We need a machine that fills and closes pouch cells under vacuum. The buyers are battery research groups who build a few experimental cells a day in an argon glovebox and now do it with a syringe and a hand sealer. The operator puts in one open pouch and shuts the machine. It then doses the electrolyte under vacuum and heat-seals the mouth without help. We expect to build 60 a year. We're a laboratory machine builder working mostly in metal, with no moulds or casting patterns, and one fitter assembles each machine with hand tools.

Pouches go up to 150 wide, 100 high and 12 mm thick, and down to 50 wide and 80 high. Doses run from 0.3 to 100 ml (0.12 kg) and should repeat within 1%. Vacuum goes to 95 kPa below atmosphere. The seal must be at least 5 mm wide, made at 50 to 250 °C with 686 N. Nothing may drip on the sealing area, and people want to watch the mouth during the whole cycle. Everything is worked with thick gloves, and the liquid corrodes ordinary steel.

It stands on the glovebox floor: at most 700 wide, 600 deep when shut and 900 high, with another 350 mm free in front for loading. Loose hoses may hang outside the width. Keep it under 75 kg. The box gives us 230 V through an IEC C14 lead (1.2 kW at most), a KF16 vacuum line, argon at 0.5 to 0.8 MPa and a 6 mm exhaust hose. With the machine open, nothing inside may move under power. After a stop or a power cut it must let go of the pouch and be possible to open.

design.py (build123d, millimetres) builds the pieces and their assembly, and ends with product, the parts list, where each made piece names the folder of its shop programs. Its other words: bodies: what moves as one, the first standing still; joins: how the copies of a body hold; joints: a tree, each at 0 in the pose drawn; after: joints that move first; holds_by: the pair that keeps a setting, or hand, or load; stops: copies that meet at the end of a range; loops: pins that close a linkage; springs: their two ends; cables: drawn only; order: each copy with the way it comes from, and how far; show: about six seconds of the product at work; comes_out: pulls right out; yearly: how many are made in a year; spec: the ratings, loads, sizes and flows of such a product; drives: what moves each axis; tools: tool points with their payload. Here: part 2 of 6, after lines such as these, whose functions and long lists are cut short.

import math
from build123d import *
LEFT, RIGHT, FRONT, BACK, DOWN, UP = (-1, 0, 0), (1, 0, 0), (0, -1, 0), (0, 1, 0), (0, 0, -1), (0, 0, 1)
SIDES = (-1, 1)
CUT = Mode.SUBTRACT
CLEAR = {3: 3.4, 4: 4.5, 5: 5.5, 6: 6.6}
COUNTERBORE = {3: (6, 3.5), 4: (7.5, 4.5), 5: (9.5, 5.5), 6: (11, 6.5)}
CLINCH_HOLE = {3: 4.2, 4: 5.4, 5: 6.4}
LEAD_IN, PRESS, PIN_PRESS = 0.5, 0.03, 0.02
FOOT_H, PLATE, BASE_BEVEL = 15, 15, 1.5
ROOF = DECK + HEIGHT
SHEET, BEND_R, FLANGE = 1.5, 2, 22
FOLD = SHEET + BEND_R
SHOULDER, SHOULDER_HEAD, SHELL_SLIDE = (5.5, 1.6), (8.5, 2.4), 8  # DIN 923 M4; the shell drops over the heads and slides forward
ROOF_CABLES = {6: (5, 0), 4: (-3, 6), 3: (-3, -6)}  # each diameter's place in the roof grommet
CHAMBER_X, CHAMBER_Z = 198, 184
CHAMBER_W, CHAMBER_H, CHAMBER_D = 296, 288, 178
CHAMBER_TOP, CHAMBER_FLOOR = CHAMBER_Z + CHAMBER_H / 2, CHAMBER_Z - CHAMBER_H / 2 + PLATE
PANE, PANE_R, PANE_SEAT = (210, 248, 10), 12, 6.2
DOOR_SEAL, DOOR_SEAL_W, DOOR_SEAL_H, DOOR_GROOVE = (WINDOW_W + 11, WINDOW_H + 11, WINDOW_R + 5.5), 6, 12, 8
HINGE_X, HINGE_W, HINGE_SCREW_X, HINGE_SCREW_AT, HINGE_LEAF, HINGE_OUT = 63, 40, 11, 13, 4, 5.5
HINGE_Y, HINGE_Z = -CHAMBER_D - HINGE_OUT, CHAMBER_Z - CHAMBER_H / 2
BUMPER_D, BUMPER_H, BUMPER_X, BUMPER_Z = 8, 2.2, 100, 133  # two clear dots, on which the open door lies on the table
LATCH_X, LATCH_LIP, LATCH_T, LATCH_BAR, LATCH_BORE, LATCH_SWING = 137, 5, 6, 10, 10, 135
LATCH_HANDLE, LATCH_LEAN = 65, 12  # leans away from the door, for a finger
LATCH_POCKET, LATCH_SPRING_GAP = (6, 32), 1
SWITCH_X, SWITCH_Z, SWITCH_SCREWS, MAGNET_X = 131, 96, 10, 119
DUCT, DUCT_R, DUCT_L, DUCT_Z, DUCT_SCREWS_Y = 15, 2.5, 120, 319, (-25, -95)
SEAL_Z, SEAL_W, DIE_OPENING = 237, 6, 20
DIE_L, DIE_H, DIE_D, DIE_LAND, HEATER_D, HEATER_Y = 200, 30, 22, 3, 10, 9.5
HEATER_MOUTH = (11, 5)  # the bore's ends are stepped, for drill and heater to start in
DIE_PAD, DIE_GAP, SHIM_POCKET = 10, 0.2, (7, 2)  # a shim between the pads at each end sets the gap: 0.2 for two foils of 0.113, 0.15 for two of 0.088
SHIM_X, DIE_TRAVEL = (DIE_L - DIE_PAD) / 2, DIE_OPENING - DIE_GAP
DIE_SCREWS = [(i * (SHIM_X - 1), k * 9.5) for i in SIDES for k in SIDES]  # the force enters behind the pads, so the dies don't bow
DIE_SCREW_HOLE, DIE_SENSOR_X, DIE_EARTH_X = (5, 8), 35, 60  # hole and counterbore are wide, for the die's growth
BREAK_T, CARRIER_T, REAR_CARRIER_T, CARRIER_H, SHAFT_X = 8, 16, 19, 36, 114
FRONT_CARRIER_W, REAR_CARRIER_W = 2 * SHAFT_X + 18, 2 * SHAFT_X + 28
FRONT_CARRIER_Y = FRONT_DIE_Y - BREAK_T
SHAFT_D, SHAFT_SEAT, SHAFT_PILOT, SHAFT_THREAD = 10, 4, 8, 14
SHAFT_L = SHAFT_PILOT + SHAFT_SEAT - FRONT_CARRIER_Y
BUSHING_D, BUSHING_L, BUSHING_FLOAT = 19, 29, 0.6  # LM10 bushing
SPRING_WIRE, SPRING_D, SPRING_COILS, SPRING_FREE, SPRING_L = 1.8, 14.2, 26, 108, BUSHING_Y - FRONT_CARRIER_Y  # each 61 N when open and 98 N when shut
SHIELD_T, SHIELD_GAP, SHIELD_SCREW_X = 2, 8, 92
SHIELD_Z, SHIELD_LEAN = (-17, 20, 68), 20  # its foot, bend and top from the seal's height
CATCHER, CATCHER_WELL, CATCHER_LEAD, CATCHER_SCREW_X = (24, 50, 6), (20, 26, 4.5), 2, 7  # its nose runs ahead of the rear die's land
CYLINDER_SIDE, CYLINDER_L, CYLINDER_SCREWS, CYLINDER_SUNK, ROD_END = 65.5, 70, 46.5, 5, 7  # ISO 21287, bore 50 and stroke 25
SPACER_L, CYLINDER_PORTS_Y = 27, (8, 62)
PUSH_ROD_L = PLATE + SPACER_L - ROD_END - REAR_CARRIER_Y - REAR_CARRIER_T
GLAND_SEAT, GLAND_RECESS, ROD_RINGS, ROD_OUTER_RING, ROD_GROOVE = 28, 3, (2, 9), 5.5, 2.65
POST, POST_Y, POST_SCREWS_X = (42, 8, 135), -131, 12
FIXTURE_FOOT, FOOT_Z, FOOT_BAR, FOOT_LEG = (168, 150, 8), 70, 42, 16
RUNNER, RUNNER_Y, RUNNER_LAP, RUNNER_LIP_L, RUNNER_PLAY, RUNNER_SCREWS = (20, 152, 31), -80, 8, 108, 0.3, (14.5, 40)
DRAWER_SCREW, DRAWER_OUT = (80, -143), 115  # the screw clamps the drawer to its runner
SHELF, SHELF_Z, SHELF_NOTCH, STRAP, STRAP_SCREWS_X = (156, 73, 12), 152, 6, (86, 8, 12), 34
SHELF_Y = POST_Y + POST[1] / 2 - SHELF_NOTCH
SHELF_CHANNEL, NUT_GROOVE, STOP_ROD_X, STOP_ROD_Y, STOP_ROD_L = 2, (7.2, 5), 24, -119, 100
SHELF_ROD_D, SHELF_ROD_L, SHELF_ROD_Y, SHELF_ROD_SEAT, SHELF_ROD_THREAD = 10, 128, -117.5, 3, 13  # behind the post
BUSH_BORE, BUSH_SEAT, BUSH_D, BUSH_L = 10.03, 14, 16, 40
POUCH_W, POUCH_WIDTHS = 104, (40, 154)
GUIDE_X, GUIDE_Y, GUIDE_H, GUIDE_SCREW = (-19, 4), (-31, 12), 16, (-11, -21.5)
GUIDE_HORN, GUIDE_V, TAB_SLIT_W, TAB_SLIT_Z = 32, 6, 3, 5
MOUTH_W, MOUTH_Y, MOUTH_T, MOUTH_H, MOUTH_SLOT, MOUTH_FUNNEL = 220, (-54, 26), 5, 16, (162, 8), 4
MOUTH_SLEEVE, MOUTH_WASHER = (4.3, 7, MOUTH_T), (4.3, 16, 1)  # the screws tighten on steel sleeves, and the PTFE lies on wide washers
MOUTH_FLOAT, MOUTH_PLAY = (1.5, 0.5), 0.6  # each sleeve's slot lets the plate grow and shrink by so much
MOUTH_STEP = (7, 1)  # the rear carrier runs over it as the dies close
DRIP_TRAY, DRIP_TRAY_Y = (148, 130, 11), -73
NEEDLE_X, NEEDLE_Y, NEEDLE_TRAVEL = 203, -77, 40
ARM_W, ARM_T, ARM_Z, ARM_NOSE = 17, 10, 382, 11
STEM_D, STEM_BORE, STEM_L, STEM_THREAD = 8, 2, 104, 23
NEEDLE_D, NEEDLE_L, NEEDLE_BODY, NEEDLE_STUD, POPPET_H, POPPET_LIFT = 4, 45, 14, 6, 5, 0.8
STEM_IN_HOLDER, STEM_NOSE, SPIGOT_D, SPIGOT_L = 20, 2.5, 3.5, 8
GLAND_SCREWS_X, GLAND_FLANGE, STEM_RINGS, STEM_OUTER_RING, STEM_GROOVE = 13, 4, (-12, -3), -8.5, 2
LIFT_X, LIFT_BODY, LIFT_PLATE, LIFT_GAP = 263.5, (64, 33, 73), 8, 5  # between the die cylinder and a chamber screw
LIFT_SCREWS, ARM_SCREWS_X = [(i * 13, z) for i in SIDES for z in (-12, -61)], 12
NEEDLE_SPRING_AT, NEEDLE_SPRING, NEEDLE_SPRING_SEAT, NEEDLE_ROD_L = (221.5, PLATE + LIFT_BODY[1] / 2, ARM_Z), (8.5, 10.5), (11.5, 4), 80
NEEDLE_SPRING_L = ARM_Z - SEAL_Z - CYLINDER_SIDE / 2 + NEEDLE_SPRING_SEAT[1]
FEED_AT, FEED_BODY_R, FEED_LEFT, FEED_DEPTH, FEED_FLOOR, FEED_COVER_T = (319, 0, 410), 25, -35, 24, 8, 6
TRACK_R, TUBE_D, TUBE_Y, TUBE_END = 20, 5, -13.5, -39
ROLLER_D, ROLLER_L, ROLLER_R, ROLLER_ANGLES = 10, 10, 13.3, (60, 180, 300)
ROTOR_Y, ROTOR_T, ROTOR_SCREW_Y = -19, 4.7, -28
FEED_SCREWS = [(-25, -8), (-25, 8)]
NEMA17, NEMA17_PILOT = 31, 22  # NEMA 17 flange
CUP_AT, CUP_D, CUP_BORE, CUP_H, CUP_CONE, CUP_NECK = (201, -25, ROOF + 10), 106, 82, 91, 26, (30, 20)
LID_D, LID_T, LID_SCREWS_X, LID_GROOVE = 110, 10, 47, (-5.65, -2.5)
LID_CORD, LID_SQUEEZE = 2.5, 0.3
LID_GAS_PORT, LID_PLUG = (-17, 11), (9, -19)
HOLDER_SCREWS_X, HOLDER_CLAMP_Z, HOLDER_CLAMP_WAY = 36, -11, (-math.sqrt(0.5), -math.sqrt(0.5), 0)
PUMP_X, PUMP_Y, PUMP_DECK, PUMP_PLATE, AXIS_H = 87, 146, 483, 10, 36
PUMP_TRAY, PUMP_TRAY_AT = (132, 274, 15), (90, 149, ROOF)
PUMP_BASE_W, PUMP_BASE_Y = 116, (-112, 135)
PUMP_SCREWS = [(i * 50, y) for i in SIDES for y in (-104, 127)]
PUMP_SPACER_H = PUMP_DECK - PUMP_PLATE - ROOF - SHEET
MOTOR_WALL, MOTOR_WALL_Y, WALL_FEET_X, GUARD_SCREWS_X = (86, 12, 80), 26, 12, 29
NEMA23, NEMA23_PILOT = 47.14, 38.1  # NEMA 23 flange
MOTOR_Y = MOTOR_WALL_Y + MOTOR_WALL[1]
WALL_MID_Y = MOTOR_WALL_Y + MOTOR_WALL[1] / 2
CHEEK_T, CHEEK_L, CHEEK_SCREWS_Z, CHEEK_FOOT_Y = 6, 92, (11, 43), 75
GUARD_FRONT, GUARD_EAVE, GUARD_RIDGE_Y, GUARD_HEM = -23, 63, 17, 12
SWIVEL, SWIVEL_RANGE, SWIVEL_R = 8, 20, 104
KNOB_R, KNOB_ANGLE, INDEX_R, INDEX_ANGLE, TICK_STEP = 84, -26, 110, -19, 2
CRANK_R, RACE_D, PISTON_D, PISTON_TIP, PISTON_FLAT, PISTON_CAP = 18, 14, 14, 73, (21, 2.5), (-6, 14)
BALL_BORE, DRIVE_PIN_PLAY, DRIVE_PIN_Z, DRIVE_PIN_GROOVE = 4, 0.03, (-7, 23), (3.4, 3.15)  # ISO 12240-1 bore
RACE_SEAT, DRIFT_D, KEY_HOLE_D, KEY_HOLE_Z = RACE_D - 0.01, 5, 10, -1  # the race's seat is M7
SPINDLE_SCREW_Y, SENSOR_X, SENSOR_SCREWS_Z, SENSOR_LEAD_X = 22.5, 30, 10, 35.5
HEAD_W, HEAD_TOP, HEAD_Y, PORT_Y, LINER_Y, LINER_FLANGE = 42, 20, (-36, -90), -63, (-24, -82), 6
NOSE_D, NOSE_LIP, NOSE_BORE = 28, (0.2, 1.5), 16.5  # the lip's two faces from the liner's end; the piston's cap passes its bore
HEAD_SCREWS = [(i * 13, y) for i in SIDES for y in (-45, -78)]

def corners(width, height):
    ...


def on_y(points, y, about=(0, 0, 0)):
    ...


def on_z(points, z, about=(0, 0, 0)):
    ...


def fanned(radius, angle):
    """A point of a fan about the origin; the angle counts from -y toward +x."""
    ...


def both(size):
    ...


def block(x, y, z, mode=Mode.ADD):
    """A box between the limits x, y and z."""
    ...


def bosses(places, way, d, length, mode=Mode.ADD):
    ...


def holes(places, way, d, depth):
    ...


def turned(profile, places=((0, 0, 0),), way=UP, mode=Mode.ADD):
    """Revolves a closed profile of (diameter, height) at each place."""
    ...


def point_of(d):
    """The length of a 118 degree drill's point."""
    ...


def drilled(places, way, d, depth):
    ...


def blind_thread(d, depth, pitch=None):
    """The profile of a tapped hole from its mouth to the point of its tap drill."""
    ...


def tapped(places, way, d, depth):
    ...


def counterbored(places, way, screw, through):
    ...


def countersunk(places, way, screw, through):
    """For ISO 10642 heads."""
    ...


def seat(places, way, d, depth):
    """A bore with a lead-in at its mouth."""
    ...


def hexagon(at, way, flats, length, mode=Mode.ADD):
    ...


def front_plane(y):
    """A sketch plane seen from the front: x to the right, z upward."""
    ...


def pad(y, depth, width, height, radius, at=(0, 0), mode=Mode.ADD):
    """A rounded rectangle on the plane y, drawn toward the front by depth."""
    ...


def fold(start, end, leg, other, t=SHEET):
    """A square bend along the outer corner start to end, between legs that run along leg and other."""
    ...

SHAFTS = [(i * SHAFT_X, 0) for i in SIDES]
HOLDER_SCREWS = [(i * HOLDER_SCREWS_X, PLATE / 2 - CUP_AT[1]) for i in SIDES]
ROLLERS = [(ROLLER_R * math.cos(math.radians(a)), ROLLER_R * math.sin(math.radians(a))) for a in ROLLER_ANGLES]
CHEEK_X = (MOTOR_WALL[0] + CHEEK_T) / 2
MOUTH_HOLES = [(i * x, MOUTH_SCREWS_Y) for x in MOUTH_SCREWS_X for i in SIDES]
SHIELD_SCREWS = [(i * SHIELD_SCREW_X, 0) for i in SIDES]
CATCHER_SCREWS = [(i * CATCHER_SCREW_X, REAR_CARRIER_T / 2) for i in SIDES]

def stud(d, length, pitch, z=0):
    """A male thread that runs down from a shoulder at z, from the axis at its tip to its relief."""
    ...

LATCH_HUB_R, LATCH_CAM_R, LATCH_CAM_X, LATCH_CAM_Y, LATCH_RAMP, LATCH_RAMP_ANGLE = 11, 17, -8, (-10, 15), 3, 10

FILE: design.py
def make_latch():
    """Its cam turns into a pocket of the door; the handle stops on a pin at each end of its swing. The underside faces the chamber."""
    trailing, leading = LATCH_CAM_Y
    tip = LATCH_HANDLE - LATCH_BAR / 2
    with BuildPart() as part:
        with BuildSketch() as outline:
            Circle(LATCH_CAM_R)
            with Locations((LATCH_CAM_X, trailing)):
                Rectangle(LATCH_CAM_R, leading - trailing, align=(Align.MAX, Align.MIN), mode=Mode.INTERSECT)
            Circle(LATCH_HUB_R)
            SlotCenterPoint(fanned(tip / 2, LATCH_LEAN), fanned(tip, LATCH_LEAN), LATCH_BAR)
            fillet(outline.vertices().sort_by_distance((0, 0, 0))[:4], 0.3)
        extrude(amount=LATCH_T)
        holes([(0, 0, 0)], UP, LATCH_BORE, LATCH_T)
        with BuildSketch(Plane.YZ.offset(LATCH_CAM_X)):  # ramp that draws the door onto its seal
            Polygon((leading - LATCH_RAMP / math.tan(math.radians(LATCH_RAMP_ANGLE)), 0), (leading, 0), (leading, LATCH_RAMP), align=None)
        extrude(amount=LATCH_CAM_R, dir=LEFT, mode=CUT)
    return part.part


LATCH_SLEEVE_L, LATCH_COLLAR = LATCH_LIP + LATCH_T, LATCH_LIP - LATCH_SPRING_GAP
LATCH_SLEEVE = [(5.3, 0), (15.4, 0), (16, 0.3), (16, LATCH_COLLAR), (LATCH_BORE - 0.05, LATCH_COLLAR), (LATCH_BORE - 0.05, LATCH_SLEEVE_L - 0.3),
                (LATCH_BORE - 0.65, LATCH_SLEEVE_L), (5.3, LATCH_SLEEVE_L)]


def turned_piece(profile):
    with BuildPart() as part:
        turned(profile)
    return part.part


def make_latch_sleeve():
    """Bronze, so that the stainless latch doesn't gall on it."""
    return turned_piece(LATCH_SLEEVE)


def make_lead_duct():
    """Square tube over the door switch's lead; its screws are reached through the outer wall."""
    with BuildPart() as part:
        pad(0, DUCT_L, DUCT, DUCT, DUCT_R)
        pad(0, DUCT_L, DUCT - 2 * SHEET, DUCT - 2 * SHEET, DUCT_R - SHEET, mode=CUT)
        holes([(DUCT / 2, y, 0) for y in DUCT_SCREWS_Y], LEFT, 6.5, SHEET)
        holes([(-DUCT / 2, y, 0) for y in DUCT_SCREWS_Y], RIGHT, CLEAR[3], SHEET)
    return part.part


# ---------------------------------------------------------------- sealer

def die_body(depth):
    """Origin: the middle of its back; the land that makes the seal, and the pads in its plane, face -y."""
    body, (hole, wide), sunk = DIE_D - DIE_LAND, DIE_SCREW_HOLE, COUNTERBORE[4][1]
    with BuildPart() as part:
        block(both(DIE_L), (-body, 0), both(DIE_H))
        with BuildSketch(front_plane(-body)) as land:
            Rectangle(DIE_L, SEAL_W)
            with GridLocations(2 * SHIM_X, 0, 2, 1):
                Rectangle(DIE_PAD, DIE_PAD)
            fillet(land.vertices().sort_by_distance((0, 0, 0))[:4], 1.7)
        extrude(amount=depth - body)
        holes([(-DIE_L / 2, -HEATER_Y, 0)], RIGHT, HEATER_D, DIE_L)
        for i in SIDES:
            drilled([(i * DIE_L / 2, -HEATER_Y, 0)], (-i, 0, 0), *HEATER_MOUTH)
        turned([(0, 0), (wide, 0), (wide, sunk), (hole, sunk), (hole, body), (0, body)], on_y(DIE_SCREWS, -body), BACK, CUT)
        holes([(SHIM_X, -HEATER_Y, 0)], FRONT, 3, depth)  # the shim's screw
        holes([(-SHIM_X, SHIM_POCKET[1] - DIE_D, 0)], FRONT, SHIM_POCKET[0], depth)  # room for the other die's shim screw
        holes([(x, -HEATER_Y, DIE_H / 2) for x in (-DIE_SENSOR_X, DIE_SENSOR_X, DIE_EARTH_X)], DOWN, 4, DIE_H / 2)
        holes([(0, -HEATER_Y, -DIE_H / 2)], UP, 4, DIE_H / 2)  # the heater's set screw
    return part.part


def make_die():
    """Land and pads are ground in one pass, so the shims alone set the gap."""
    return die_body(DIE_D)


def make_front_carrier():
    """Origin: the middle of the face that takes the heat breaks."""
    with BuildPart() as part:
        pad(0, CARRIER_T, FRONT_CARRIER_W, CARRIER_H, 2)
        tapped(on_y(DIE_SCREWS, 0), FRONT, 4, 9)
        tapped(on_y(SHIELD_SCREWS, -CARRIER_T), BACK, 4, 8)
        holes(on_y(SHAFTS, 0), FRONT, CLEAR[6], CARRIER_T)
        seat(on_y(SHAFTS, 0), FRONT, SHAFT_D + 0.1, SHAFT_SEAT)
        tapped(on_z(MOUTH_HOLES, -CARRIER_H / 2, (0, NEEDLE_Y - FRONT_CARRIER_Y)), UP, 4, 8)
    return part.part


def make_rear_carrier():
    """Origin: the middle of the face that takes the heat breaks."""
    with BuildPart() as part:
        pad(REAR_CARRIER_T, REAR_CARRIER_T, REAR_CARRIER_W, CARRIER_H, 2)
        tapped(on_y(DIE_SCREWS, 0), BACK, 4, 9)
        tapped(on_z(CATCHER_SCREWS, CARRIER_H / 2, (NEEDLE_X - CHAMBER_X, 0)), DOWN, 3, 7.5)
        with BuildSketch(Plane.XZ):  # the push rod centres the carrier; the bushings float sideways as it warms
            with Locations(*SHAFTS):
                SlotCenterToCenter(2 * BUSHING_FLOAT, BUSHING_D + 0.05)
        extrude(amount=REAR_CARRIER_T, dir=BACK, mode=CUT)
        counterbored([(0, 0, 0)], BACK, 6, REAR_CARRIER_T)
    return part.part


def make_return_spring():
    """On a guide shaft."""
    return make_ring(SPRING_D - 2 * SPRING_WIRE, SPRING_D, SPRING_L)


def make_heat_shield():
    """Stands off the front carrier on two PTFE spacers, and leans back over it to the roof. Origin: between its screws, in the rear face."""
    foot, bend, top = SHIELD_Z
    back = (top - bend) * math.tan(math.radians(SHIELD_LEAN))
    with BuildPart() as part:
        with BuildSketch(Plane.YZ):
            with BuildLine():
                FilletPolyline((0, foot), (0, bend), (back, top), radius=BEND_R)
                offset(amount=SHIELD_T, side=Side.LEFT)
            make_face()
        extrude(amount=FRONT_CARRIER_W / 2, both=True)
        fillet(part.edges().filter_by(lambda edge: edge.geom_type == GeomType.LINE and abs(edge.length - SHIELD_T) < 0.01), 4)
        holes(on_y(SHIELD_SCREWS, 0), FRONT, CLEAR[4], SHIELD_T)
    return part.part


def make_drip_catcher():
    """Rides on the rear carrier, over the die."""
    (width, length, high), nose = CATCHER, -BREAK_T - DIE_D - CATCHER_LEAD
    with BuildPart() as part:
        with BuildSketch():
            with Locations((0, nose)):
                RectangleRounded(width, length, 3, align=(Align.CENTER, Align.MIN))
        extrude(amount=high)
        with BuildSketch(Plane.XY.offset(high)):
            with Locations((0, nose + (width - CATCHER_WELL[0]) / 2)):
                RectangleRounded(*CATCHER_WELL[:2], 3.5, align=(Align.CENTER, Align.MIN))
        extrude(amount=-CATCHER_WELL[2], mode=CUT)
        holes(on_z(CATCHER_SCREWS, 0), UP, CLEAR[3], high)
    return part.part


PUSH_ROD = [*stud(10, 12, 1.5), (15, 0), (16, 0.5), (16, PUSH_ROD_L - 1), (15, PUSH_ROD_L), *[(d, PUSH_ROD_L - z) for d, z in blind_thread(6, 12.5)]]


def make_push_rod():
    return turned_piece(PUSH_ROD)


def notch(d, root, z, width):
    """An O-ring groove in a profile that rises along diameter d."""
    return [(d, z), (root, z), (root, z + width), (d, z + width)]


ROD_GLAND = [(17.1, 0), (26.9, 0), (27.9, 0.5), *notch(27.9, 24.8, ROD_OUTER_RING, ROD_GROOVE), (27.9, PLATE - GLAND_RECESS), (35.5, PLATE - GLAND_RECESS), (35.5, PLATE), (17.1, PLATE),
             (16.1, PLATE - 0.5), *[p for z in ROD_RINGS for p in notch(16.1, 19.2, z, ROD_GROOVE)][::-1], (16.1, 0.5)]


def make_rod_gland():
    return turned_piece(ROD_GLAND)


def make_cylinder_spacer():
    """Keeps the cylinder's own rod out of the vacuum gland."""
    with BuildPart() as part:
        pad(SPACER_L, SPACER_L, CYLINDER_SIDE, CYLINDER_SIDE, 4)
        holes([(0, 0, 0)], BACK, 20, SPACER_L)
        holes(on_y(corners(CYLINDER_SCREWS, CYLINDER_SCREWS), 0), BACK, CLEAR[6], SPACER_L)
        holes([(NEEDLE_SPRING_AT[0] - CHAMBER_X, NEEDLE_SPRING_AT[1] - PLATE, CYLINDER_SIDE / 2)], DOWN, *NEEDLE_SPRING_SEAT)
    return part.part


# ---------------------------------------------------------------- pouch fixture

def make_fixture_foot():
    """A drawer, open over the drip tray; its legs stop on the upright. Origin: between their ends, in the underside."""
    width, deep, thick = FIXTURE_FOOT
    with BuildPart() as part:
        with BuildSketch() as outline:
            Rectangle(width, deep, align=(Align.CENTER, Align.MAX))
            Rectangle(width - 2 * FOOT_LEG, deep - FOOT_BAR, align=(Align.CENTER, Align.MAX), mode=CUT)
            fillet(outline.vertices(), 3)
        extrude(amount=thick)
        counterbored([(i * POST_SCREWS_X, POST_Y, 0) for i in SIDES], UP, 4, thick)
        seat([(0, SHELF_ROD_Y, thick)], DOWN, SHELF_ROD_D, SHELF_ROD_SEAT)  # H7
        countersunk([(0, SHELF_ROD_Y, 0)], UP, 5, thick)
        holes([(*DRAWER_SCREW, 0)], UP, 4, thick)
    return part.part


def make_runner():
    """The foot slides between its ledge and its lip; turned round for the other side. Origin: the middle of its lower inner edge."""
    wide, long, high = RUNNER
    ledge = FOOT_Z - CHAMBER_FLOOR
    with BuildPart() as part:
        with BuildSketch(Plane.YZ) as outline:
            Rectangle(long, ledge, align=(Align.CENTER, Align.MIN))
            Rectangle(RUNNER_LIP_L, high, align=(Align.CENTER, Align.MIN))
            fillet([corner for corner in outline.vertices().group_by(Axis.Y)[1] if abs(corner.X) < long / 2 - 1], 4.5)
        extrude(amount=wide)
        block((0, RUNNER_LAP + RUNNER_PLAY), both(long), (ledge, ledge + FIXTURE_FOOT[2] + RUNNER_PLAY), CUT)
        holes([(RUNNER_SCREWS[0], k * RUNNER_SCREWS[1], 0) for k in SIDES], UP, CLEAR[4], high)
    return part.part


def make_post():
    with BuildPart() as part:
        block(both(POST[0]), both(POST[1]), (0, POST[2]))
        tapped([(i * POST_SCREWS_X, 0, 0) for i in SIDES], UP, 4, 10)
    return part.part


def make_shelf():
    """The guides slide in its channel, and their nuts in a groove below. Origin: the middle of its lower front edge."""
    width, deep, thick = SHELF
    pouch_y = NEEDLE_Y - SHELF_Y
    slot_y, slot_x = pouch_y + GUIDE_SCREW[1], [w / 2 + GUIDE_SCREW[0] for w in POUCH_WIDTHS]
    with BuildPart() as part:
        with BuildSketch():
            RectangleRounded(width, deep, 3, align=(Align.CENTER, Align.MIN))
            Rectangle(POST[0] + 0.5, 2 * SHELF_NOTCH, mode=CUT)
            with Locations(*[(i * (POST[0] / 2 - 1), SHELF_NOTCH - 1) for i in SIDES]):
                Circle(2.75, mode=CUT)  # corner reliefs
            with Locations(*[(i * sum(slot_x) / 2, slot_y) for i in SIDES]):
                SlotOverall(slot_x[1] - slot_x[0] + 4, CLEAR[4], mode=CUT)
        extrude(amount=thick)
        block(both(width), (pouch_y + GUIDE_Y[0] - 0.1, pouch_y + GUIDE_Y[1] + 0.1), (thick - SHELF_CHANNEL, thick), CUT)
        block(both(width), [slot_y + y for y in both(NUT_GROOVE[0])], (0, NUT_GROOVE[1]), CUT)
        tapped([(i * STRAP_SCREWS_X, 0, thick / 2) for i in SIDES], BACK, 5, 13.5)
        holes([(STOP_ROD_X, STOP_ROD_Y - SHELF_Y, 0)], UP, 5, thick)
        seat([(0, SHELF_ROD_Y - SHELF_Y, thick)], DOWN, BUSH_SEAT, thick)  # H7
    return part.part


SHELF_BUSH = [(BUSH_BORE + 1, 0), (BUSH_SEAT - 1, 0), (BUSH_SEAT + PRESS, 0.5), (BUSH_SEAT + PRESS, SHELF[2]), (BUSH_D, SHELF[2]), (BUSH_D, BUSH_L - 0.5), (BUSH_D - 1, BUSH_L),
              (BUSH_BORE + 1, BUSH_L), (BUSH_BORE, BUSH_L - 0.5), (BUSH_BORE, 0.5)]


def make_shelf_bush():
    """Pressed into the shelf, it runs on the rod and keeps the shelf level within 0.1 degree."""
    return turned_piece(SHELF_BUSH)


def make_strap():
    with BuildPart() as part:
        pad(0, STRAP[1], STRAP[0], STRAP[2], 2)
        holes([(i * STRAP_SCREWS_X, 0, 0) for i in SIDES], FRONT, CLEAR[5], STRAP[1])
    return part.part


def make_pouch_guide():
    """The right one. Its V centres a pouch of any thickness, and the cell's tabs pass through the slit in its root; the pair is set 0.5 wide, so that the mouth can open.

    Origin: the root of the V, on the shelf.
    """
    (inner, outer), (front, half) = GUIDE_X, GUIDE_Y
    with BuildPart() as part:
        with BuildSketch(Plane.YZ.offset(-GUIDE_V)) as outline:
            Polygon((front, 0), (half, 0), (half, GUIDE_HORN), (-half, GUIDE_HORN), (-half, GUIDE_H), (front, GUIDE_H), align=None)
            fillet(outline.vertices().sort_by_distance((-half, GUIDE_H, 0))[0], 4.5)
        extrude(amount=GUIDE_V + outer)
        block((inner, -GUIDE_V), (front, -half), (0, GUIDE_H))
        with BuildSketch():
            Polygon((0, 0), (-GUIDE_V, GUIDE_V), (-GUIDE_V, -GUIDE_V), align=None)
        extrude(amount=GUIDE_HORN, mode=CUT)
        with BuildSketch(Plane.YZ):
            with Locations((0, GUIDE_HORN)):
                SlotOverall(2 * (GUIDE_HORN - TAB_SLIT_Z), TAB_SLIT_W, rotation=90)
        extrude(amount=GUIDE_V, both=True, mode=CUT)
        holes([(*GUIDE_SCREW, 0)], UP, CLEAR[4], GUIDE_H)
    return part.part


def make_left_pouch_guide():
    with BuildPart() as part:
        add(make_pouch_guide())
        mirror(about=Plane.YZ, mode=Mode.REPLACE)
    return part.part


def make_mouth_guide():
    """Under the dies: its funnel leads the pouch's mouth between the suction cups and keeps it off the lands, and it shields the hands."""
    (front, rear), (grow, shrink) = MOUTH_Y, MOUTH_FLOAT
    with BuildPart() as part:
        with BuildSketch():
            with Locations((0, (front + rear) / 2)):
                RectangleRounded(MOUTH_W, rear - front, 3)
            with Locations((0, front)):
                RectangleRounded(30, 2 * (-rear - front), 4.5, mode=CUT)  # room for the front suction cylinder
            with Locations((STOP_ROD_X, front)):
                SlotCenterToCenter(2 * (STOP_ROD_Y - NEEDLE_Y - front), 9, rotation=90, mode=CUT)  # passes the stop rod
            SlotOverall(*MOUTH_SLOT, mode=CUT)
            with Locations(*[(x - math.copysign((grow - shrink) / 2, x), y) for x, y in MOUTH_HOLES]):
                SlotCenterToCenter(grow + shrink, MOUTH_SLEEVE[1] + MOUTH_PLAY, mode=CUT)
        extrude(amount=-MOUTH_H)
        block(both(MOUTH_W), (front, -rear), (-MOUTH_H, -MOUTH_T), CUT)
        block(both(MOUTH_W), (rear - MOUTH_STEP[0], rear), (-MOUTH_STEP[1], 0), CUT)
        chamfer(part.faces().sort_by(Axis.Z)[0].inner_wires()[0].edges(), MOUTH_FUNNEL)
        holes([(0, -rear, -MOUTH_H / 2)], BACK, 10, 2 * rear)  # M10 x 1
    return part.part


def tray(size):
    """A folded pan; its corners are TIG-welded tight, and drawn open"""
    width, deep, high = size
    x, y = width / 2, deep / 2
    with BuildPart() as part:
        block((FOLD - x, x - FOLD), (FOLD - y, y - FOLD), (0, SHEET))
        for i in SIDES:
            fold((i * x, FOLD - y, 0), (i * x, y - FOLD, 0), (-i, 0, 0), UP)
            block((i * x, i * (x - SHEET)), both(deep - 2 * SHEET - 0.4), (FOLD, high))
            fold((FOLD - x, i * y, 0), (x - FOLD, i * y, 0), (0, -i, 0), UP)
            block(both(width - 2 * SHEET - 0.4), (i * y, i * (y - SHEET)), (FOLD, high))
    return part.part


def make_drip_tray():
    """With the drawer out, it lifts over the sill and comes out level."""
    return tray(DRIP_TRAY)


# ---------------------------------------------------------------- needle lift

def make_needle_arm():
    """Origin: on the needle's axis, in the underside."""
    x, y = LIFT_X - NEEDLE_X, PLATE + LIFT_BODY[1] / 2 - NEEDLE_Y
    with BuildPart() as part:
        with BuildSketch() as outline:
            with Locations((0, -ARM_NOSE)):
                Rectangle(ARM_W, ARM_NOSE + y + ARM_W / 2, align=(Align.CENTER, Align.MIN))
            with Locations((0, y)):
                Rectangle(x + 20, ARM_W, align=(Align.MIN, Align.CENTER))
            fillet(outline.vertices(), 2)
        extrude(amount=ARM_T)
        seat([(0, 0, 0)], UP, STEM_D + 0.03, ARM_T)
        holes([(0, -ARM_NOSE, ARM_T / 2)], BACK, 4, ARM_NOSE)
        holes([(x + i * ARM_SCREWS_X, y, 0) for i in SIDES], UP, 5, ARM_T)  # wide, to set the stem over its gland
        holes([(NEEDLE_SPRING_AT[0] - NEEDLE_X, y, 0)], UP, 5, ARM_T)  # M5, for the rod in the spring
    return part.part


def make_needle_spring():
    """Holds the needle up when the lift is vented."""
    return make_ring(*NEEDLE_SPRING, NEEDLE_SPRING_L)


STEM_SOCKET = blind_thread(5, NEEDLE_STUD + 1)[:-1]
NEEDLE_STEM = [(7, -STEM_L), (STEM_D, 1 - STEM_L), (STEM_D, -STEM_NOSE - 0.75), (6.5, -STEM_NOSE), (6.5, 0), (SPIGOT_D, 0), (SPIGOT_D, SPIGOT_L - 1), (3, SPIGOT_L), (STEM_BORE, SPIGOT_L),
               (STEM_BORE, STEM_SOCKET[-1][1] - STEM_L), *[(d, z - STEM_L) for d, z in STEM_SOCKET[::-1]]]


def make_needle_stem():
    """Polished tube; M8 x 1 and a spigot for the feed tube at the top, M5 for the needle below."""
    return turned_piece(NEEDLE_STEM)


HOLDER_H, HOLDER_THREAD = 30, 18
NEEDLE_HOLDER = [(8, 0), (13, 0), (14, 0.5), (14, 11), (12, 13), (12, HOLDER_H - 1), (10, HOLDER_H), (TUBE_D, HOLDER_H),
                 (TUBE_D, STEM_IN_HOLDER), (7, STEM_IN_HOLDER), (7, HOLDER_THREAD), (8, HOLDER_THREAD)]


def make_needle_holder():
    """Screws down to the stem's nose, and squeezes the feed tube's wall by a quarter on the spigot."""
    return turned_piece(NEEDLE_HOLDER)


NEEDLE_GLAND = [(9.1, -PLATE), (16.9, -PLATE), (17.9, 0.5 - PLATE), *notch(17.9, 15.6, STEM_OUTER_RING, STEM_GROOVE), (17.9, 0), (36, 0), (36, GLAND_FLANGE - 0.5), (35, GLAND_FLANGE),
                (9.1, GLAND_FLANGE), (8.1, GLAND_FLANGE - 0.5), *[p for z in STEM_RINGS for p in notch(8.1, 10.4, z, STEM_GROOVE)][::-1], (8.1, 0.5 - PLATE)]


def make_needle_gland():
    with BuildPart() as part:
        turned(NEEDLE_GLAND)
        holes([(i * GLAND_SCREWS_X, 0, 0) for i in SIDES], UP, CLEAR[3], GLAND_FLANGE)
    return part.part


# ---------------------------------------------------------------- feed pump

def feed_outline(y, radius, left):
    with BuildSketch(front_plane(y)) as outline:
        Circle(radius)
        Rectangle(-left, 2 * radius, align=(Align.MAX, Align.CENTER))
    return outline.sketch


def make_feed_housing():
    """The tube guide: a half round track, and two slots for the tube's legs."""
    with BuildPart() as part:
        block((FEED_LEFT, FEED_BODY_R), (-4, 0), both(2 * FEED_BODY_R))
        extrude(feed_outline(0, FEED_BODY_R, FEED_LEFT), FEED_DEPTH, dir=FRONT)
        extrude(feed_outline(-FEED_FLOOR, TRACK_R, FEED_LEFT), FEED_DEPTH, dir=FRONT, mode=CUT)
        block((FEED_LEFT, FEED_LEFT + 4), (-FEED_DEPTH, 0), both(2 * (TRACK_R - TUBE_D)))
        bosses([(0, 0, 0)], BACK, NEMA17_PILOT - 0.1, 2)
        holes([(0, 2, 0)], FRONT, 8, FEED_FLOOR + 2)
        holes(on_y(FEED_SCREWS, 0), FRONT, CLEAR[3], FEED_FLOOR)
    return part.part


def make_tube_clip():
    """Keeps both legs of the tube in their slots."""
    with BuildPart() as part:
        pad(0, FEED_DEPTH - FEED_FLOOR, 11, 2 * (TRACK_R - TUBE_D) + 0.6, 3, (FEED_SCREWS[0][0], 0))
        holes(on_y(FEED_SCREWS, 0), FRONT, CLEAR[3], FEED_DEPTH)
    return part.part


def make_feed_cover():
    with BuildPart() as part:
        extrude(feed_outline(0, FEED_BODY_R, FEED_LEFT), FEED_COVER_T, dir=FRONT)
        bosses([(0, 0, 0)], FRONT, 42, 13)
        holes([(0, 0, 0)], FRONT, 18, 10)
        counterbored(on_y(FEED_SCREWS, -FEED_COVER_T), BACK, 3, FEED_COVER_T)
    return part.part


FEED_ROTOR = [(6, 0), (34.4, 0), (35, 0.3), (35, ROTOR_T), (14, ROTOR_T), (14, 13.5), (13, 14), (5, 14), (5, 0.5)]


def make_feed_rotor():
    """Axis along z."""
    with BuildPart() as part:
        turned(FEED_ROTOR)
        holes(on_z(ROLLERS, 0), UP, 3 - PIN_PRESS, ROTOR_T)
        holes([(0, 0, ROTOR_Y - ROTOR_SCREW_Y)], BACK, 3, 8)
    return part.part


ROLLER = [(3.1, 0), (ROLLER_D - 1, 0), (ROLLER_D, 0.5), (ROLLER_D, ROLLER_L - 0.5), (ROLLER_D - 1, ROLLER_L), (3.1, ROLLER_L)]


def make_roller():
    return turned_piece(ROLLER)


# ---------------------------------------------------------------- cup

CUP_FUNNEL = 8.5
CUP = [(6, -CUP_NECK[1]), (CUP_NECK[0] - 2, -CUP_NECK[1]), (CUP_NECK[0] - 0.1, 1 - CUP_NECK[1]), (CUP_NECK[0] - 0.1, 0), (56, 0), (CUP_D, CUP_CONE), (CUP_D, CUP_H - 0.5), (CUP_D - 1, CUP_H),
       (CUP_BORE + 1.5, CUP_H), (CUP_BORE, CUP_H - 2), (CUP_BORE, 34), (25, CUP_FUNNEL), (5, CUP_FUNNEL - point_of(20)), (5, 9 - CUP_NECK[1]), (6, 9 - CUP_NECK[1])]


def make_cup():
    """Holds 320 ml under its lid, and drains through an M6 port."""
    with BuildPart() as part:
        turned(CUP)
        tapped([(i * LID_SCREWS_X, 0, CUP_H) for i in SIDES], DOWN, 4, 11.5)
    return part.part


LID = [(10, -8), (CUP_BORE - 1.1, -8), (CUP_BORE - 0.1, -7.5), *notch(CUP_BORE - 0.1, CUP_BORE - 2 * (LID_CORD - LID_SQUEEZE), LID_GROOVE[0], LID_GROOVE[1] - LID_GROOVE[0]), (CUP_BORE - 0.1, 0),
       (LID_D - 1, 0), (LID_D, 0.5), (LID_D, LID_T - 1.5), (LID_D - 3, LID_T), (10, LID_T)]


def make_cup_lid():
    with BuildPart() as part:
        turned(LID)
        holes([(i * LID_SCREWS_X, 0, 0) for i in SIDES], UP, CLEAR[4], LID_T)
        holes([(*LID_GAS_PORT, LID_T)], DOWN, 6, 2 * LID_T)
        holes([(*LID_PLUG, LID_T)], DOWN, 10, 2 * LID_T)  # M10 x 1
    return part.part


def make_cup_holder():
    """Lies on the upright's top edge; a wing screw bears on the cup's neck."""
    back, thick = -CUP_AT[1], CUP_AT[2] - ROOF
    with BuildPart() as part:
        with BuildSketch() as outline:
            with Locations((0, -22)):
                Rectangle(44, 22 + back, align=(Align.CENTER, Align.MIN))
            chamfer(outline.vertices().group_by(Axis.Y)[0], 13)
            with Locations((0, back)):
                Rectangle(2 * HOLDER_SCREWS_X + 14, PLATE, align=(Align.CENTER, Align.MIN))
            fillet(outline.vertices().filter_by_position(Axis.Y, back, back + PLATE), 3.5)
        extrude(amount=-CUP_NECK[1])
        block(both(100), (back - 4, back + PLATE), (-CUP_NECK[1], -thick), CUT)
        seat([(0, 0, 0)], DOWN, CUP_NECK[0], CUP_NECK[1])
        holes(on_z(HOLDER_SCREWS, 0), DOWN, CLEAR[5], thick)
        holes([(0, 0, HOLDER_CLAMP_Z)], HOLDER_CLAMP_WAY, 4, 30)
    return part.part


# ---------------------------------------------------------------- metering pump

def make_pump_tray():
    with BuildPart() as part:
        add(tray(PUMP_TRAY))
        holes(on_z(PUMP_SCREWS, 0, (PUMP_X - PUMP_TRAY_AT[0], PUMP_Y - PUMP_TRAY_AT[1])), UP, CLEAR[4], SHEET)
    return part.part


PUMP_SPACER = [(4.5, 0), (11.4, 0), (12, 0.3), (12, PUMP_SPACER_H - 0.3), (11.4, PUMP_SPACER_H), (4.5, PUMP_SPACER_H)]


def make_pump_spacer():
    """Welded tight to the tray, so that no liquid reaches its screw."""
    return turned_piece(PUMP_SPACER)


def make_pump_base():
    """Origin: on the swivel axis, in the top face."""
    with BuildPart() as part:
        with BuildSketch():
            with Locations((0, sum(PUMP_BASE_Y) / 2)):
                RectangleRounded(PUMP_BASE_W, PUMP_BASE_Y[1] - PUMP_BASE_Y[0], 3)
        extrude(amount=-PUMP_PLATE)
        counterbored(on_z(PUMP_SCREWS, 0), DOWN, 4, PUMP_PLATE)
        counterbored([(i * WALL_FEET_X, WALL_MID_Y, -PUMP_PLATE) for i in SIDES], UP, 5, PUMP_PLATE)
        counterbored([(i * CHEEK_X, CHEEK_FOOT_Y, -PUMP_PLATE) for i in SIDES], UP, 3, PUMP_PLATE)
        holes(on_z([(0, 0), fanned(KNOB_R, KNOB_ANGLE)], 0), DOWN, 6, PUMP_PLATE)
        holes(on_z([fanned(INDEX_R, INDEX_ANGLE)], 0), DOWN, 5, PUMP_PLATE)
    return part.part

def make_motor_wall():
    """Origin: the middle of its lower front edge."""
    width, thick, high = MOTOR_WALL
    axis = (0, thick, AXIS_H)
    with BuildPart() as part:
        block(both(width), (0, thick), (0, high))
        seat([axis], FRONT, NEMA23_PILOT, thick)
        counterbored(on_y(corners(NEMA23, NEMA23), 0, axis), BACK, 4, thick)
        tapped([(SENSOR_X, 0, AXIS_H + k * SENSOR_SCREWS_Z) for k in SIDES], BACK, 3, 6)
        holes([(SENSOR_LEAD_X, 0, AXIS_H)], BACK, CLEAR[4], thick)
        tapped([(i * GUARD_SCREWS_X, thick / 2, high) for i in SIDES], DOWN, 3, 6)
        tapped([(i * WALL_FEET_X, thick / 2, 0) for i in SIDES], UP, 5, 9)
        for i in SIDES:
            tapped([(i * width / 2, thick / 2, z) for z in CHEEK_SCREWS_Z], (-i, 0, 0), 3, 6)
    return part.part


def make_pump_cheek():
    """Braces the motor wall."""
    with BuildPart() as part:
        with BuildSketch(Plane.YZ):
            Polygon((0, 0), (CHEEK_L, 0), (CHEEK_L, 13), (MOTOR_WALL[1], 50), (0, 50), align=None)
        extrude(amount=CHEEK_T / 2, both=True)
        holes([(-CHEEK_T / 2, MOTOR_WALL[1] / 2, z) for z in CHEEK_SCREWS_Z], RIGHT, CLEAR[3], CHEEK_T)
        tapped([(0, CHEEK_FOOT_Y - MOTOR_WALL_Y, 0)], UP, 3, 7)
    return part.part


def make_pump_guard():
    """A hood over the spindle, with a sloping top. Origin: on the swivel axis, at the pump's deck."""
    half, top = MOTOR_WALL[0] / 2, MOTOR_WALL[2] + SHEET
    slope = (top - GUARD_EAVE) / (GUARD_RIDGE_Y - GUARD_FRONT)
    outer = [(GUARD_FRONT, GUARD_HEM), (GUARD_FRONT, GUARD_EAVE), (GUARD_RIDGE_Y, top), (MOTOR_Y, top)]
    eave, end, relief = GUARD_EAVE - 3, MOTOR_WALL_Y - 1, (GUARD_FRONT + 4.5, GUARD_EAVE + 4.5 * slope)
    with BuildPart() as part:
        with BuildSketch(Plane.YZ):
            with BuildLine():
                FilletPolyline(*outer, radius=FOLD)
                offset(amount=SHEET, side=Side.RIGHT)
            make_face()
        extrude(amount=half, both=True)
        for i in SIDES:
            with BuildSketch(Plane.YZ.offset(i * half)):  # relief beside the eave's bend
                Polygon((GUARD_FRONT - 1, 0), (relief[0] + 3 * slope, 0), (relief[0] + 3 * slope, relief[1] - 3), (relief[0] - 3 * slope, relief[1] + 3), (GUARD_FRONT - 1, top), align=None)
            extrude(amount=FOLD, dir=(-i, 0, 0), mode=CUT)
            fold((i * half, GUARD_FRONT, GUARD_HEM), (i * half, GUARD_FRONT, eave), (-i, 0, 0), BACK)
            with BuildSketch(Plane.YZ.offset(i * (half - SHEET / 2))):
                Polygon((GUARD_FRONT + FOLD, GUARD_HEM), (end, GUARD_HEM), (end, top - 2), (GUARD_RIDGE_Y + 0.5, top - 2),
                        (GUARD_FRONT + FOLD, GUARD_EAVE + slope * FOLD - 2.2), align=None)
            extrude(amount=SHEET / 2, both=True)
        pad(GUARD_FRONT + SHEET, SHEET, 44, 2 * (AXIS_H + 15 - GUARD_HEM), 6, (4, GUARD_HEM), CUT)
        holes([(i * GUARD_SCREWS_X, WALL_MID_Y, top) for i in SIDES], DOWN, CLEAR[3], SHEET)
    return part.part


TICKS = [INDEX_ANGLE - a for a in range(0, SWIVEL_RANGE + 1, TICK_STEP)]
TICK_L, TICK_W, TICK_DEEP = 6, 1, 0.3


def make_swivel_plate():
    """Carries the head; the arc slot's ends limit the stroke. Origin: on the swivel axis, in the underside."""
    with BuildPart() as part:
        with BuildSketch() as outline:
            Polygon((24, 16), (-14, 16), (-70, -42), (-70, -120), (24, -120), align=None)
            Circle(SWIVEL_R, mode=Mode.INTERSECT)
            fillet(outline.vertices(), 10)
            with BuildLine(mode=Mode.PRIVATE) as arc:
                CenterArc((0, 0), KNOB_R, KNOB_ANGLE - SWIVEL_RANGE - 90, SWIVEL_RANGE)
            SlotArc(arc.wire(), 6.2, mode=CUT)
        extrude(amount=PUMP_PLATE)
        holes([(0, 0, PUMP_PLATE)], DOWN, 17, 4.1)
        seat([(0, 0, 0)], UP, 10, PUMP_PLATE)
        counterbored(on_z(HEAD_SCREWS, 0), UP, 4, PUMP_PLATE)
        with BuildSketch(Plane.XY.offset(PUMP_PLATE)):
            with Locations(*[Location(fanned(SWIVEL_R - 1 - TICK_L / 2, a), a + 90) for a in TICKS]):
                SlotCenterToCenter(TICK_L - TICK_W, TICK_W)
        extrude(amount=-TICK_DEEP, mode=CUT)
    return part.part


KNOB_STUD, KNOB_GRIP = 18, (7, 15)
CLAMP_KNOB = [*stud(6, KNOB_STUD, 1), (14, 0), (14, KNOB_GRIP[0]), (27, KNOB_GRIP[0]), (28, KNOB_GRIP[0] + 0.5), (28, KNOB_GRIP[1] - 1), (26, KNOB_GRIP[1]), (0, KNOB_GRIP[1])]


def make_clamp_knob():
    return turned_piece(CLAMP_KNOB)


INDEX_PIN = [(0, -8), (4.2, -8), (5.03, -7), (5.03, 0), (10, 0), (10, PUMP_PLATE), (3, PUMP_PLATE + 3.5), (0, PUMP_PLATE + 3.5)]


def make_index_pin():
    return turned_piece(INDEX_PIN)


SPINDLE = [(31, -9), (45, -9), (46, -8.5), (46, 19), (24, 19), (24, 34.5), (23, 35), (11, 35), (10, 34.5), (10, 16), (30, 16), (30, -8.5)]


def make_spindle():
    """The crank cup, axis along z."""
    with BuildPart() as part:
        turned(SPINDLE)
        holes([(0, -25, 0)], BACK, RACE_SEAT, 25 - CRANK_R + 2)
        holes([(0, -25, 0)], BACK, RACE_D - 2, 25)
        holes([(0, -25, SPINDLE_SCREW_Y)], BACK, 4, 25)
        holes([(0, 25, 0)], FRONT, DRIFT_D, 25)  # a rod pushes the drive pin out
        holes([(-25, 0, KEY_HOLE_Z)], RIGHT, KEY_HOLE_D, 25)  # a key reaches the pin's screw
    return part.part


DRIVE_PIN_D = BALL_BORE - DRIVE_PIN_PLAY


def drive_pin_profile(d):
    (low, high), (root, wide), end = DRIVE_PIN_Z, DRIVE_PIN_GROOVE, 3
    lead = (d - end) / 2
    return [(0, low), (end, low), (d, low + lead), *notch(d, root, -wide / 2, wide), (d, high - lead), (end, high), (0, high)]


def make_drive_pin():
    """Hardened, and ground to slide in the ball."""
    return turned_piece(drive_pin_profile(DRIVE_PIN_D))


PISTON_SOCKET = 8
PISTON_CAP_PROFILE = [(0, PISTON_CAP[0]), (14, PISTON_CAP[0]), (16, PISTON_CAP[0] + 1), (16, PISTON_CAP[1] - 0.5), (15, PISTON_CAP[1]), (10, PISTON_CAP[1]),
                      (10, PISTON_CAP[1] - PISTON_SOCKET - 0.5), (0, PISTON_CAP[1] - PISTON_SOCKET - 0.5 - point_of(10))]


def make_piston_cap():
    """Bonded to the ceramic piston."""
    with BuildPart() as part:
        turned(PISTON_CAP_PROFILE)
        holes([(0, -8, 0)], BACK, BALL_BORE, 16)
        holes([(0, 0, 0)], LEFT, 3, 8)
    return part.part


def make_pump_head():
    """The lip of its nose shuts the piston's seal in its seat. Origin: where the piston's axis crosses the swivel axis."""
    rear, front = HEAD_Y
    lip, end = (LINER_Y[0] + y - front for y in NOSE_LIP)
    bottom = PUMP_PLATE - AXIS_H
    with BuildPart() as part:
        with BuildSketch(front_plane(rear)) as section:
            with Locations((0, bottom)):
                Rectangle(HEAD_W, HEAD_TOP - bottom, align=(Align.CENTER, Align.MIN))
            fillet(section.vertices().group_by(Axis.Y)[-1], 10)
        extrude(amount=rear - front)
        bosses([(0, front, 0)], BACK, NOSE_D, end)
        flange = LINER_Y[1] + LINER_FLANGE - front
        turned([(0, 0), (30, 0), (30, 10), (28.5, 10), (28.5, flange), (25, flange), (24, flange + 0.5), (24, lip), (NOSE_BORE, lip), (NOSE_BORE, end), (0, end)], [(0, front, 0)], BACK, CUT)  # M30 x 1.5
        holes([(-HEAD_W / 2, PORT_Y, 0)], RIGHT, 10, HEAD_W)  # M10 x 1
        tapped(on_z(HEAD_SCREWS, bottom), UP, 4, 8)
    return part.part


CAP_THREAD, CAP_FLANGE, CAP_HEX, CAP_TOP = 8.3, 4, 17, 9
HEAD_CAP = [*stud(30, CAP_THREAD, 1.5), (40, 0), (40, CAP_FLANGE - 1), (38, CAP_FLANGE), (20, CAP_FLANGE), (20, CAP_TOP), (0, CAP_TOP)]


def make_head_cap():
    """Closes the liner and clamps its flange; M30 x 1.5. Without it, the fittings and the drive pin, liner and piston draw out for washing."""
    with BuildPart() as part:
        turned(HEAD_CAP)
        holes([(0, 0, CAP_FLANGE)], UP, 24, CAP_TOP)
        hexagon((0, 0, CAP_FLANGE), UP, CAP_HEX, CAP_TOP - CAP_FLANGE)
    return part.part


# ---------------------------------------------------------------- standard parts

CAP_HEAD = {3: (5.5, 2.5), 4: (7, 3), 5: (8.5, 4), 6: (10, 5)}  # head across, key
BUTTON_HEAD = {3: (5.7, 1.65, 2), 4: (7.6, 2.2, 2.5)}  # head across and high, key
HEXAGON_HEAD = {4: (7, 2.8), 6: (10, 4)}  # across flats, high
NUT = {4: (7, 3.2), 5: (8, 4.7), 12: (17, 4), 14: (17, 4), 20: (26, 5)}


def shank(d, length, top=0):
    return [(0, -length), (0.77 * d, -length), (d, 0.12 * d - length), (d, top)]


def make_screw(standard, d, length):
    with BuildPart() as part:
        if standard == "ISO4762":
            head, key = CAP_HEAD[d]
            turned([*shank(d, length), (head, 0), (head, 0.9 * d), (0.9 * head, d), (0, d)])
            hexagon((0, 0, d), DOWN, key, 0.55 * d, CUT)
        elif standard == "ISO7380":
            head, high, key = BUTTON_HEAD[d]
            turned([*shank(d, length), (head, 0), (head, 0.15 * high), (0.8 * head, 0.65 * high), (0.45 * head, high), (0, high)])
            hexagon((0, 0, high), DOWN, key, 0.6 * high, CUT)
        elif standard == "ISO10642":
            turned([*shank(d, length, -0.62 * d), (2.24 * d, 0), (0, 0)])
            hexagon((0, 0, 0), DOWN, 0.63 * d, 0.4 * d, CUT)
        elif standard == "ISO4017":
            turned([*shank(d, length), (0, 0)])
            hexagon((0, 0, 0), UP, *HEXAGON_HEAD[d])
        elif standard == "ISO4026":
            turned([*shank(d, length), (0, 0)])
            hexagon((0, 0, 0), DOWN, d / 2, d / 2, CUT)
        elif standard == "DIN923 shoulder screw":
            (neck, under), (head, high) = SHOULDER, SHOULDER_HEAD
            turned([*shank(d, length), (neck, 0), (neck, under), (head, under), (head, under + high), (0, under + high)])
            block(both(head), both(1.2), (under + high / 2, under + high), CUT)
        elif standard == "DIN464 thumb screw":
            turned([*shank(d, length), (2 * d, 0), (2 * d, 1.5 * d), (4 * d, 1.5 * d), (4 * d, 2.375 * d), (0, 2.375 * d)])
        else:  # DIN316 wing screw
            turned([*shank(d, length), (2 * d, 0), (1.6 * d, 1.5 * d), (0, 1.5 * d)])
            with BuildSketch(Plane.XZ):
                for i in SIDES:
                    with Locations(Location((i * 1.25 * d, 1.9 * d), 90 - i * 35)):
                        SlotOverall(3.6 * d, 1.2 * d)
            extrude(amount=0.2 * d, both=True)
    return part.part


def make_ring(bore, outside, thick):
    return turned_piece([(bore, 0), (outside, 0), (outside, thick), (bore, thick)])


def make_nut(d):
    flats, high = NUT[d]
    with BuildPart() as part:
        hexagon((0, 0, 0), UP, flats, high)
        holes([(0, 0, 0)], UP, d, high)
    return part.part


def make_slot_nut():
    with BuildPart() as part:
        block(both(14), both(7), (-4, 0))
        holes([(0, 0, 0)], DOWN, 4, 4)
    return part.part


def make_clinch_nut(d):
    body, high = {3: (6.3, 1.5), 4: (7.9, 2), 5: (8.7, 2)}[d]
    return turned_piece([(d, -0.9), (CLINCH_HOLE[d], -0.9), (CLINCH_HOLE[d], 0), (body, 0), (body, high), (d, high)])


def make_pin(d, length):
    return turned_piece([(0, 0), (0.8 * d, 0), (d, 0.1 * d), (d, length - 0.1 * d), (0.8 * d, length), (0, length)])


def make_o_ring(bore, cord):
    with BuildPart() as part:
        Torus((bore + cord) / 2, cord / 2)
    return part.part


def make_cord_seal(line, cord):
    """A ring of round cord, laid along a groove's centre line in the plane y = 0."""
    with BuildPart() as part:
        with BuildSketch(Plane.XZ, mode=Mode.PRIVATE) as course:
            RectangleRounded(*line)
        with BuildSketch(Plane.YZ):
            with Locations((0, line[1] / 2)):
                Circle(cord / 2)
        sweep(path=course.sketch.wire())
    return part.part


def make_door_seal():
    """A tall D section, which follows the door's free corner as the backfill lifts it. Its flat back is the plane y = 0."""
    crown, middle = DOOR_SEAL_W / 2, DOOR_SEAL[1] / 2
    with BuildPart() as part:
        with BuildSketch(Plane.XZ, mode=Mode.PRIVATE) as course:
            RectangleRounded(*DOOR_SEAL)
        with BuildSketch(Plane.YZ):
            with Locations((crown - DOOR_SEAL_H, middle)):
                Circle(crown)
                Rectangle(DOOR_SEAL_H - crown, DOOR_SEAL_W, align=(Align.MIN, Align.CENTER))
        sweep(path=course.sketch.wire())
    return part.part


def make_foot():
    return turned_piece([(0, -FOOT_H), (26, -FOOT_H), (30, 3 - FOOT_H), (30, 0), (6, 0), (6, 7.5), (5, 8), (0, 8)])


def make_grommet(sheet):
    return turned_piece([(22, -2), (32, -2), (32, 0), (28, 0), (28, sheet), (32, sheet), (32, sheet + 2), (22, sheet + 2)])


def make_roof_grommet():
    """Grips each cable in a hole of its own."""
    with BuildPart() as part:
        add(make_grommet(SHEET))
        bosses([(0, 0, -2)], UP, 22, SHEET + 4)
        for d, at in ROOF_CABLES.items():
            holes([(*at, -2)], UP, d, SHEET + 4)
    return part.part


def make_pane():
    with BuildPart() as part:
        pad(0, PANE[2], PANE[0], PANE[1], PANE_R)
    return part.part


def make_hinge_frame():
    """The fixed half of a friction hinge."""
    with BuildPart() as part:
        block(both(HINGE_W), (5.2, 21), (-HINGE_LEAF, 0))
        bosses([(-HINGE_W / 2, 0, 0)], RIGHT, 4.04, HINGE_W)
        for i in SIDES:
            bosses([(i * HINGE_W / 2, 0, 0)], (-i, 0, 0), 9.6, 9.9)
            block((i * 10.1, i * HINGE_W / 2), (0, 6), (-HINGE_LEAF, 0))
        countersunk([(i * HINGE_SCREW_X, HINGE_SCREW_AT, -HINGE_LEAF) for i in SIDES], UP, 4, HINGE_LEAF)
    return part.part


def make_hinge_leaf():
    face = -CHAMBER_D - HINGE_Y
    with BuildPart() as part:
        bosses([(-10, 0, 0)], RIGHT, 9.6, 20)
        block(both(20), (face - HINGE_LEAF, 4.5), (0, 6))
        block(both(HINGE_W), (face - HINGE_LEAF, face), (5, 19))
        holes([(-10, 0, 0)], RIGHT, 4.04, 20)
        countersunk([(i * HINGE_SCREW_X, face, HINGE_SCREW_AT) for i in SIDES], FRONT, 4, HINGE_LEAF)
    return part.part


def make_door_bumper():
    return turned_piece([(0, 0), (BUMPER_D, 0), (BUMPER_D - 1, BUMPER_H / 2), (2, BUMPER_H), (0, BUMPER_H)])


def make_door_switch():
    with BuildPart() as part:
        pad(0, 7, 10, 28, 2)
        counterbored([(0, -7, k * SWITCH_SCREWS) for k in SIDES], BACK, 3, 7)
    return part.part


def make_shaft():
    d, end = SHAFT_D - 0.01, blind_thread(6, SHAFT_THREAD)
    with BuildPart() as part:
        turned([*end[::-1], (9, 0), (d, 0.5), (d, SHAFT_L - 0.5), (9, SHAFT_L), *[(across, SHAFT_L - z) for across, z in end]])
        for i in SIDES:
            block((i * 4, i * 6), both(SHAFT_D), (SHAFT_L - 32, SHAFT_L - 22), CUT)  # spanner flats, beyond the bushing's run
    return part.part


def make_shelf_rod():
    d = SHELF_ROD_D - 0.01
    return turned_piece([*blind_thread(5, SHELF_ROD_THREAD)[::-1], (9, 0), (d, 0.5), (d, SHELF_ROD_L - 0.5), (9, SHELF_ROD_L), (0, SHELF_ROD_L)])


CIRCLIP_T, CIRCLIP_GROOVE, CIRCLIP_D = 1.2, 1.3, 18
CIRCLIPS = (3.5, BUSHING_L - 3.5 - CIRCLIP_GROOVE)


def make_bushing():
    return turned_piece([(10.03, 0), (BUSHING_D, 0), *[p for z in CIRCLIPS for p in notch(BUSHING_D, CIRCLIP_D, z, CIRCLIP_GROOVE)], (BUSHING_D, BUSHING_L), (10.03, BUSHING_L)])


def make_circlip():
    """Without its gap and eyes"""
    return make_ring(CIRCLIP_D, 23, CIRCLIP_T)


def make_die_cylinder():
    """ISO 21287 size 50, with its reed switches and push-in ports."""
    with BuildPart() as part:
        pad(CYLINDER_L, CYLINDER_L, CYLINDER_SIDE, CYLINDER_SIDE, 4)
        holes([(0, 16, 0)], BACK, 50, 37)
        holes([(0, 0, 0)], BACK, 16.1, 16)
        holes(on_y(corners(CYLINDER_SCREWS, CYLINDER_SCREWS), 0), BACK, CLEAR[6], CYLINDER_L)
        holes(on_y(corners(CYLINDER_SCREWS, CYLINDER_SCREWS), CYLINDER_L), FRONT, 11, CYLINDER_SUNK)
        bosses([(0, y, -CYLINDER_SIDE / 2) for y in CYLINDER_PORTS_Y], DOWN, 12, 16)
        for y in (15, 39):
            block((-CYLINDER_SIDE / 2 - 4, -CYLINDER_SIDE / 2), (y, y + 20), both(5))
    return part.part


def make_die_piston():
    return turned_piece([*[(d, z - ROD_END) for d, z in blind_thread(10, 13, 1.5)][::-1], (16, -ROD_END), (16, 41), (49.9, 41), (49.9, 53), (0, 53)])
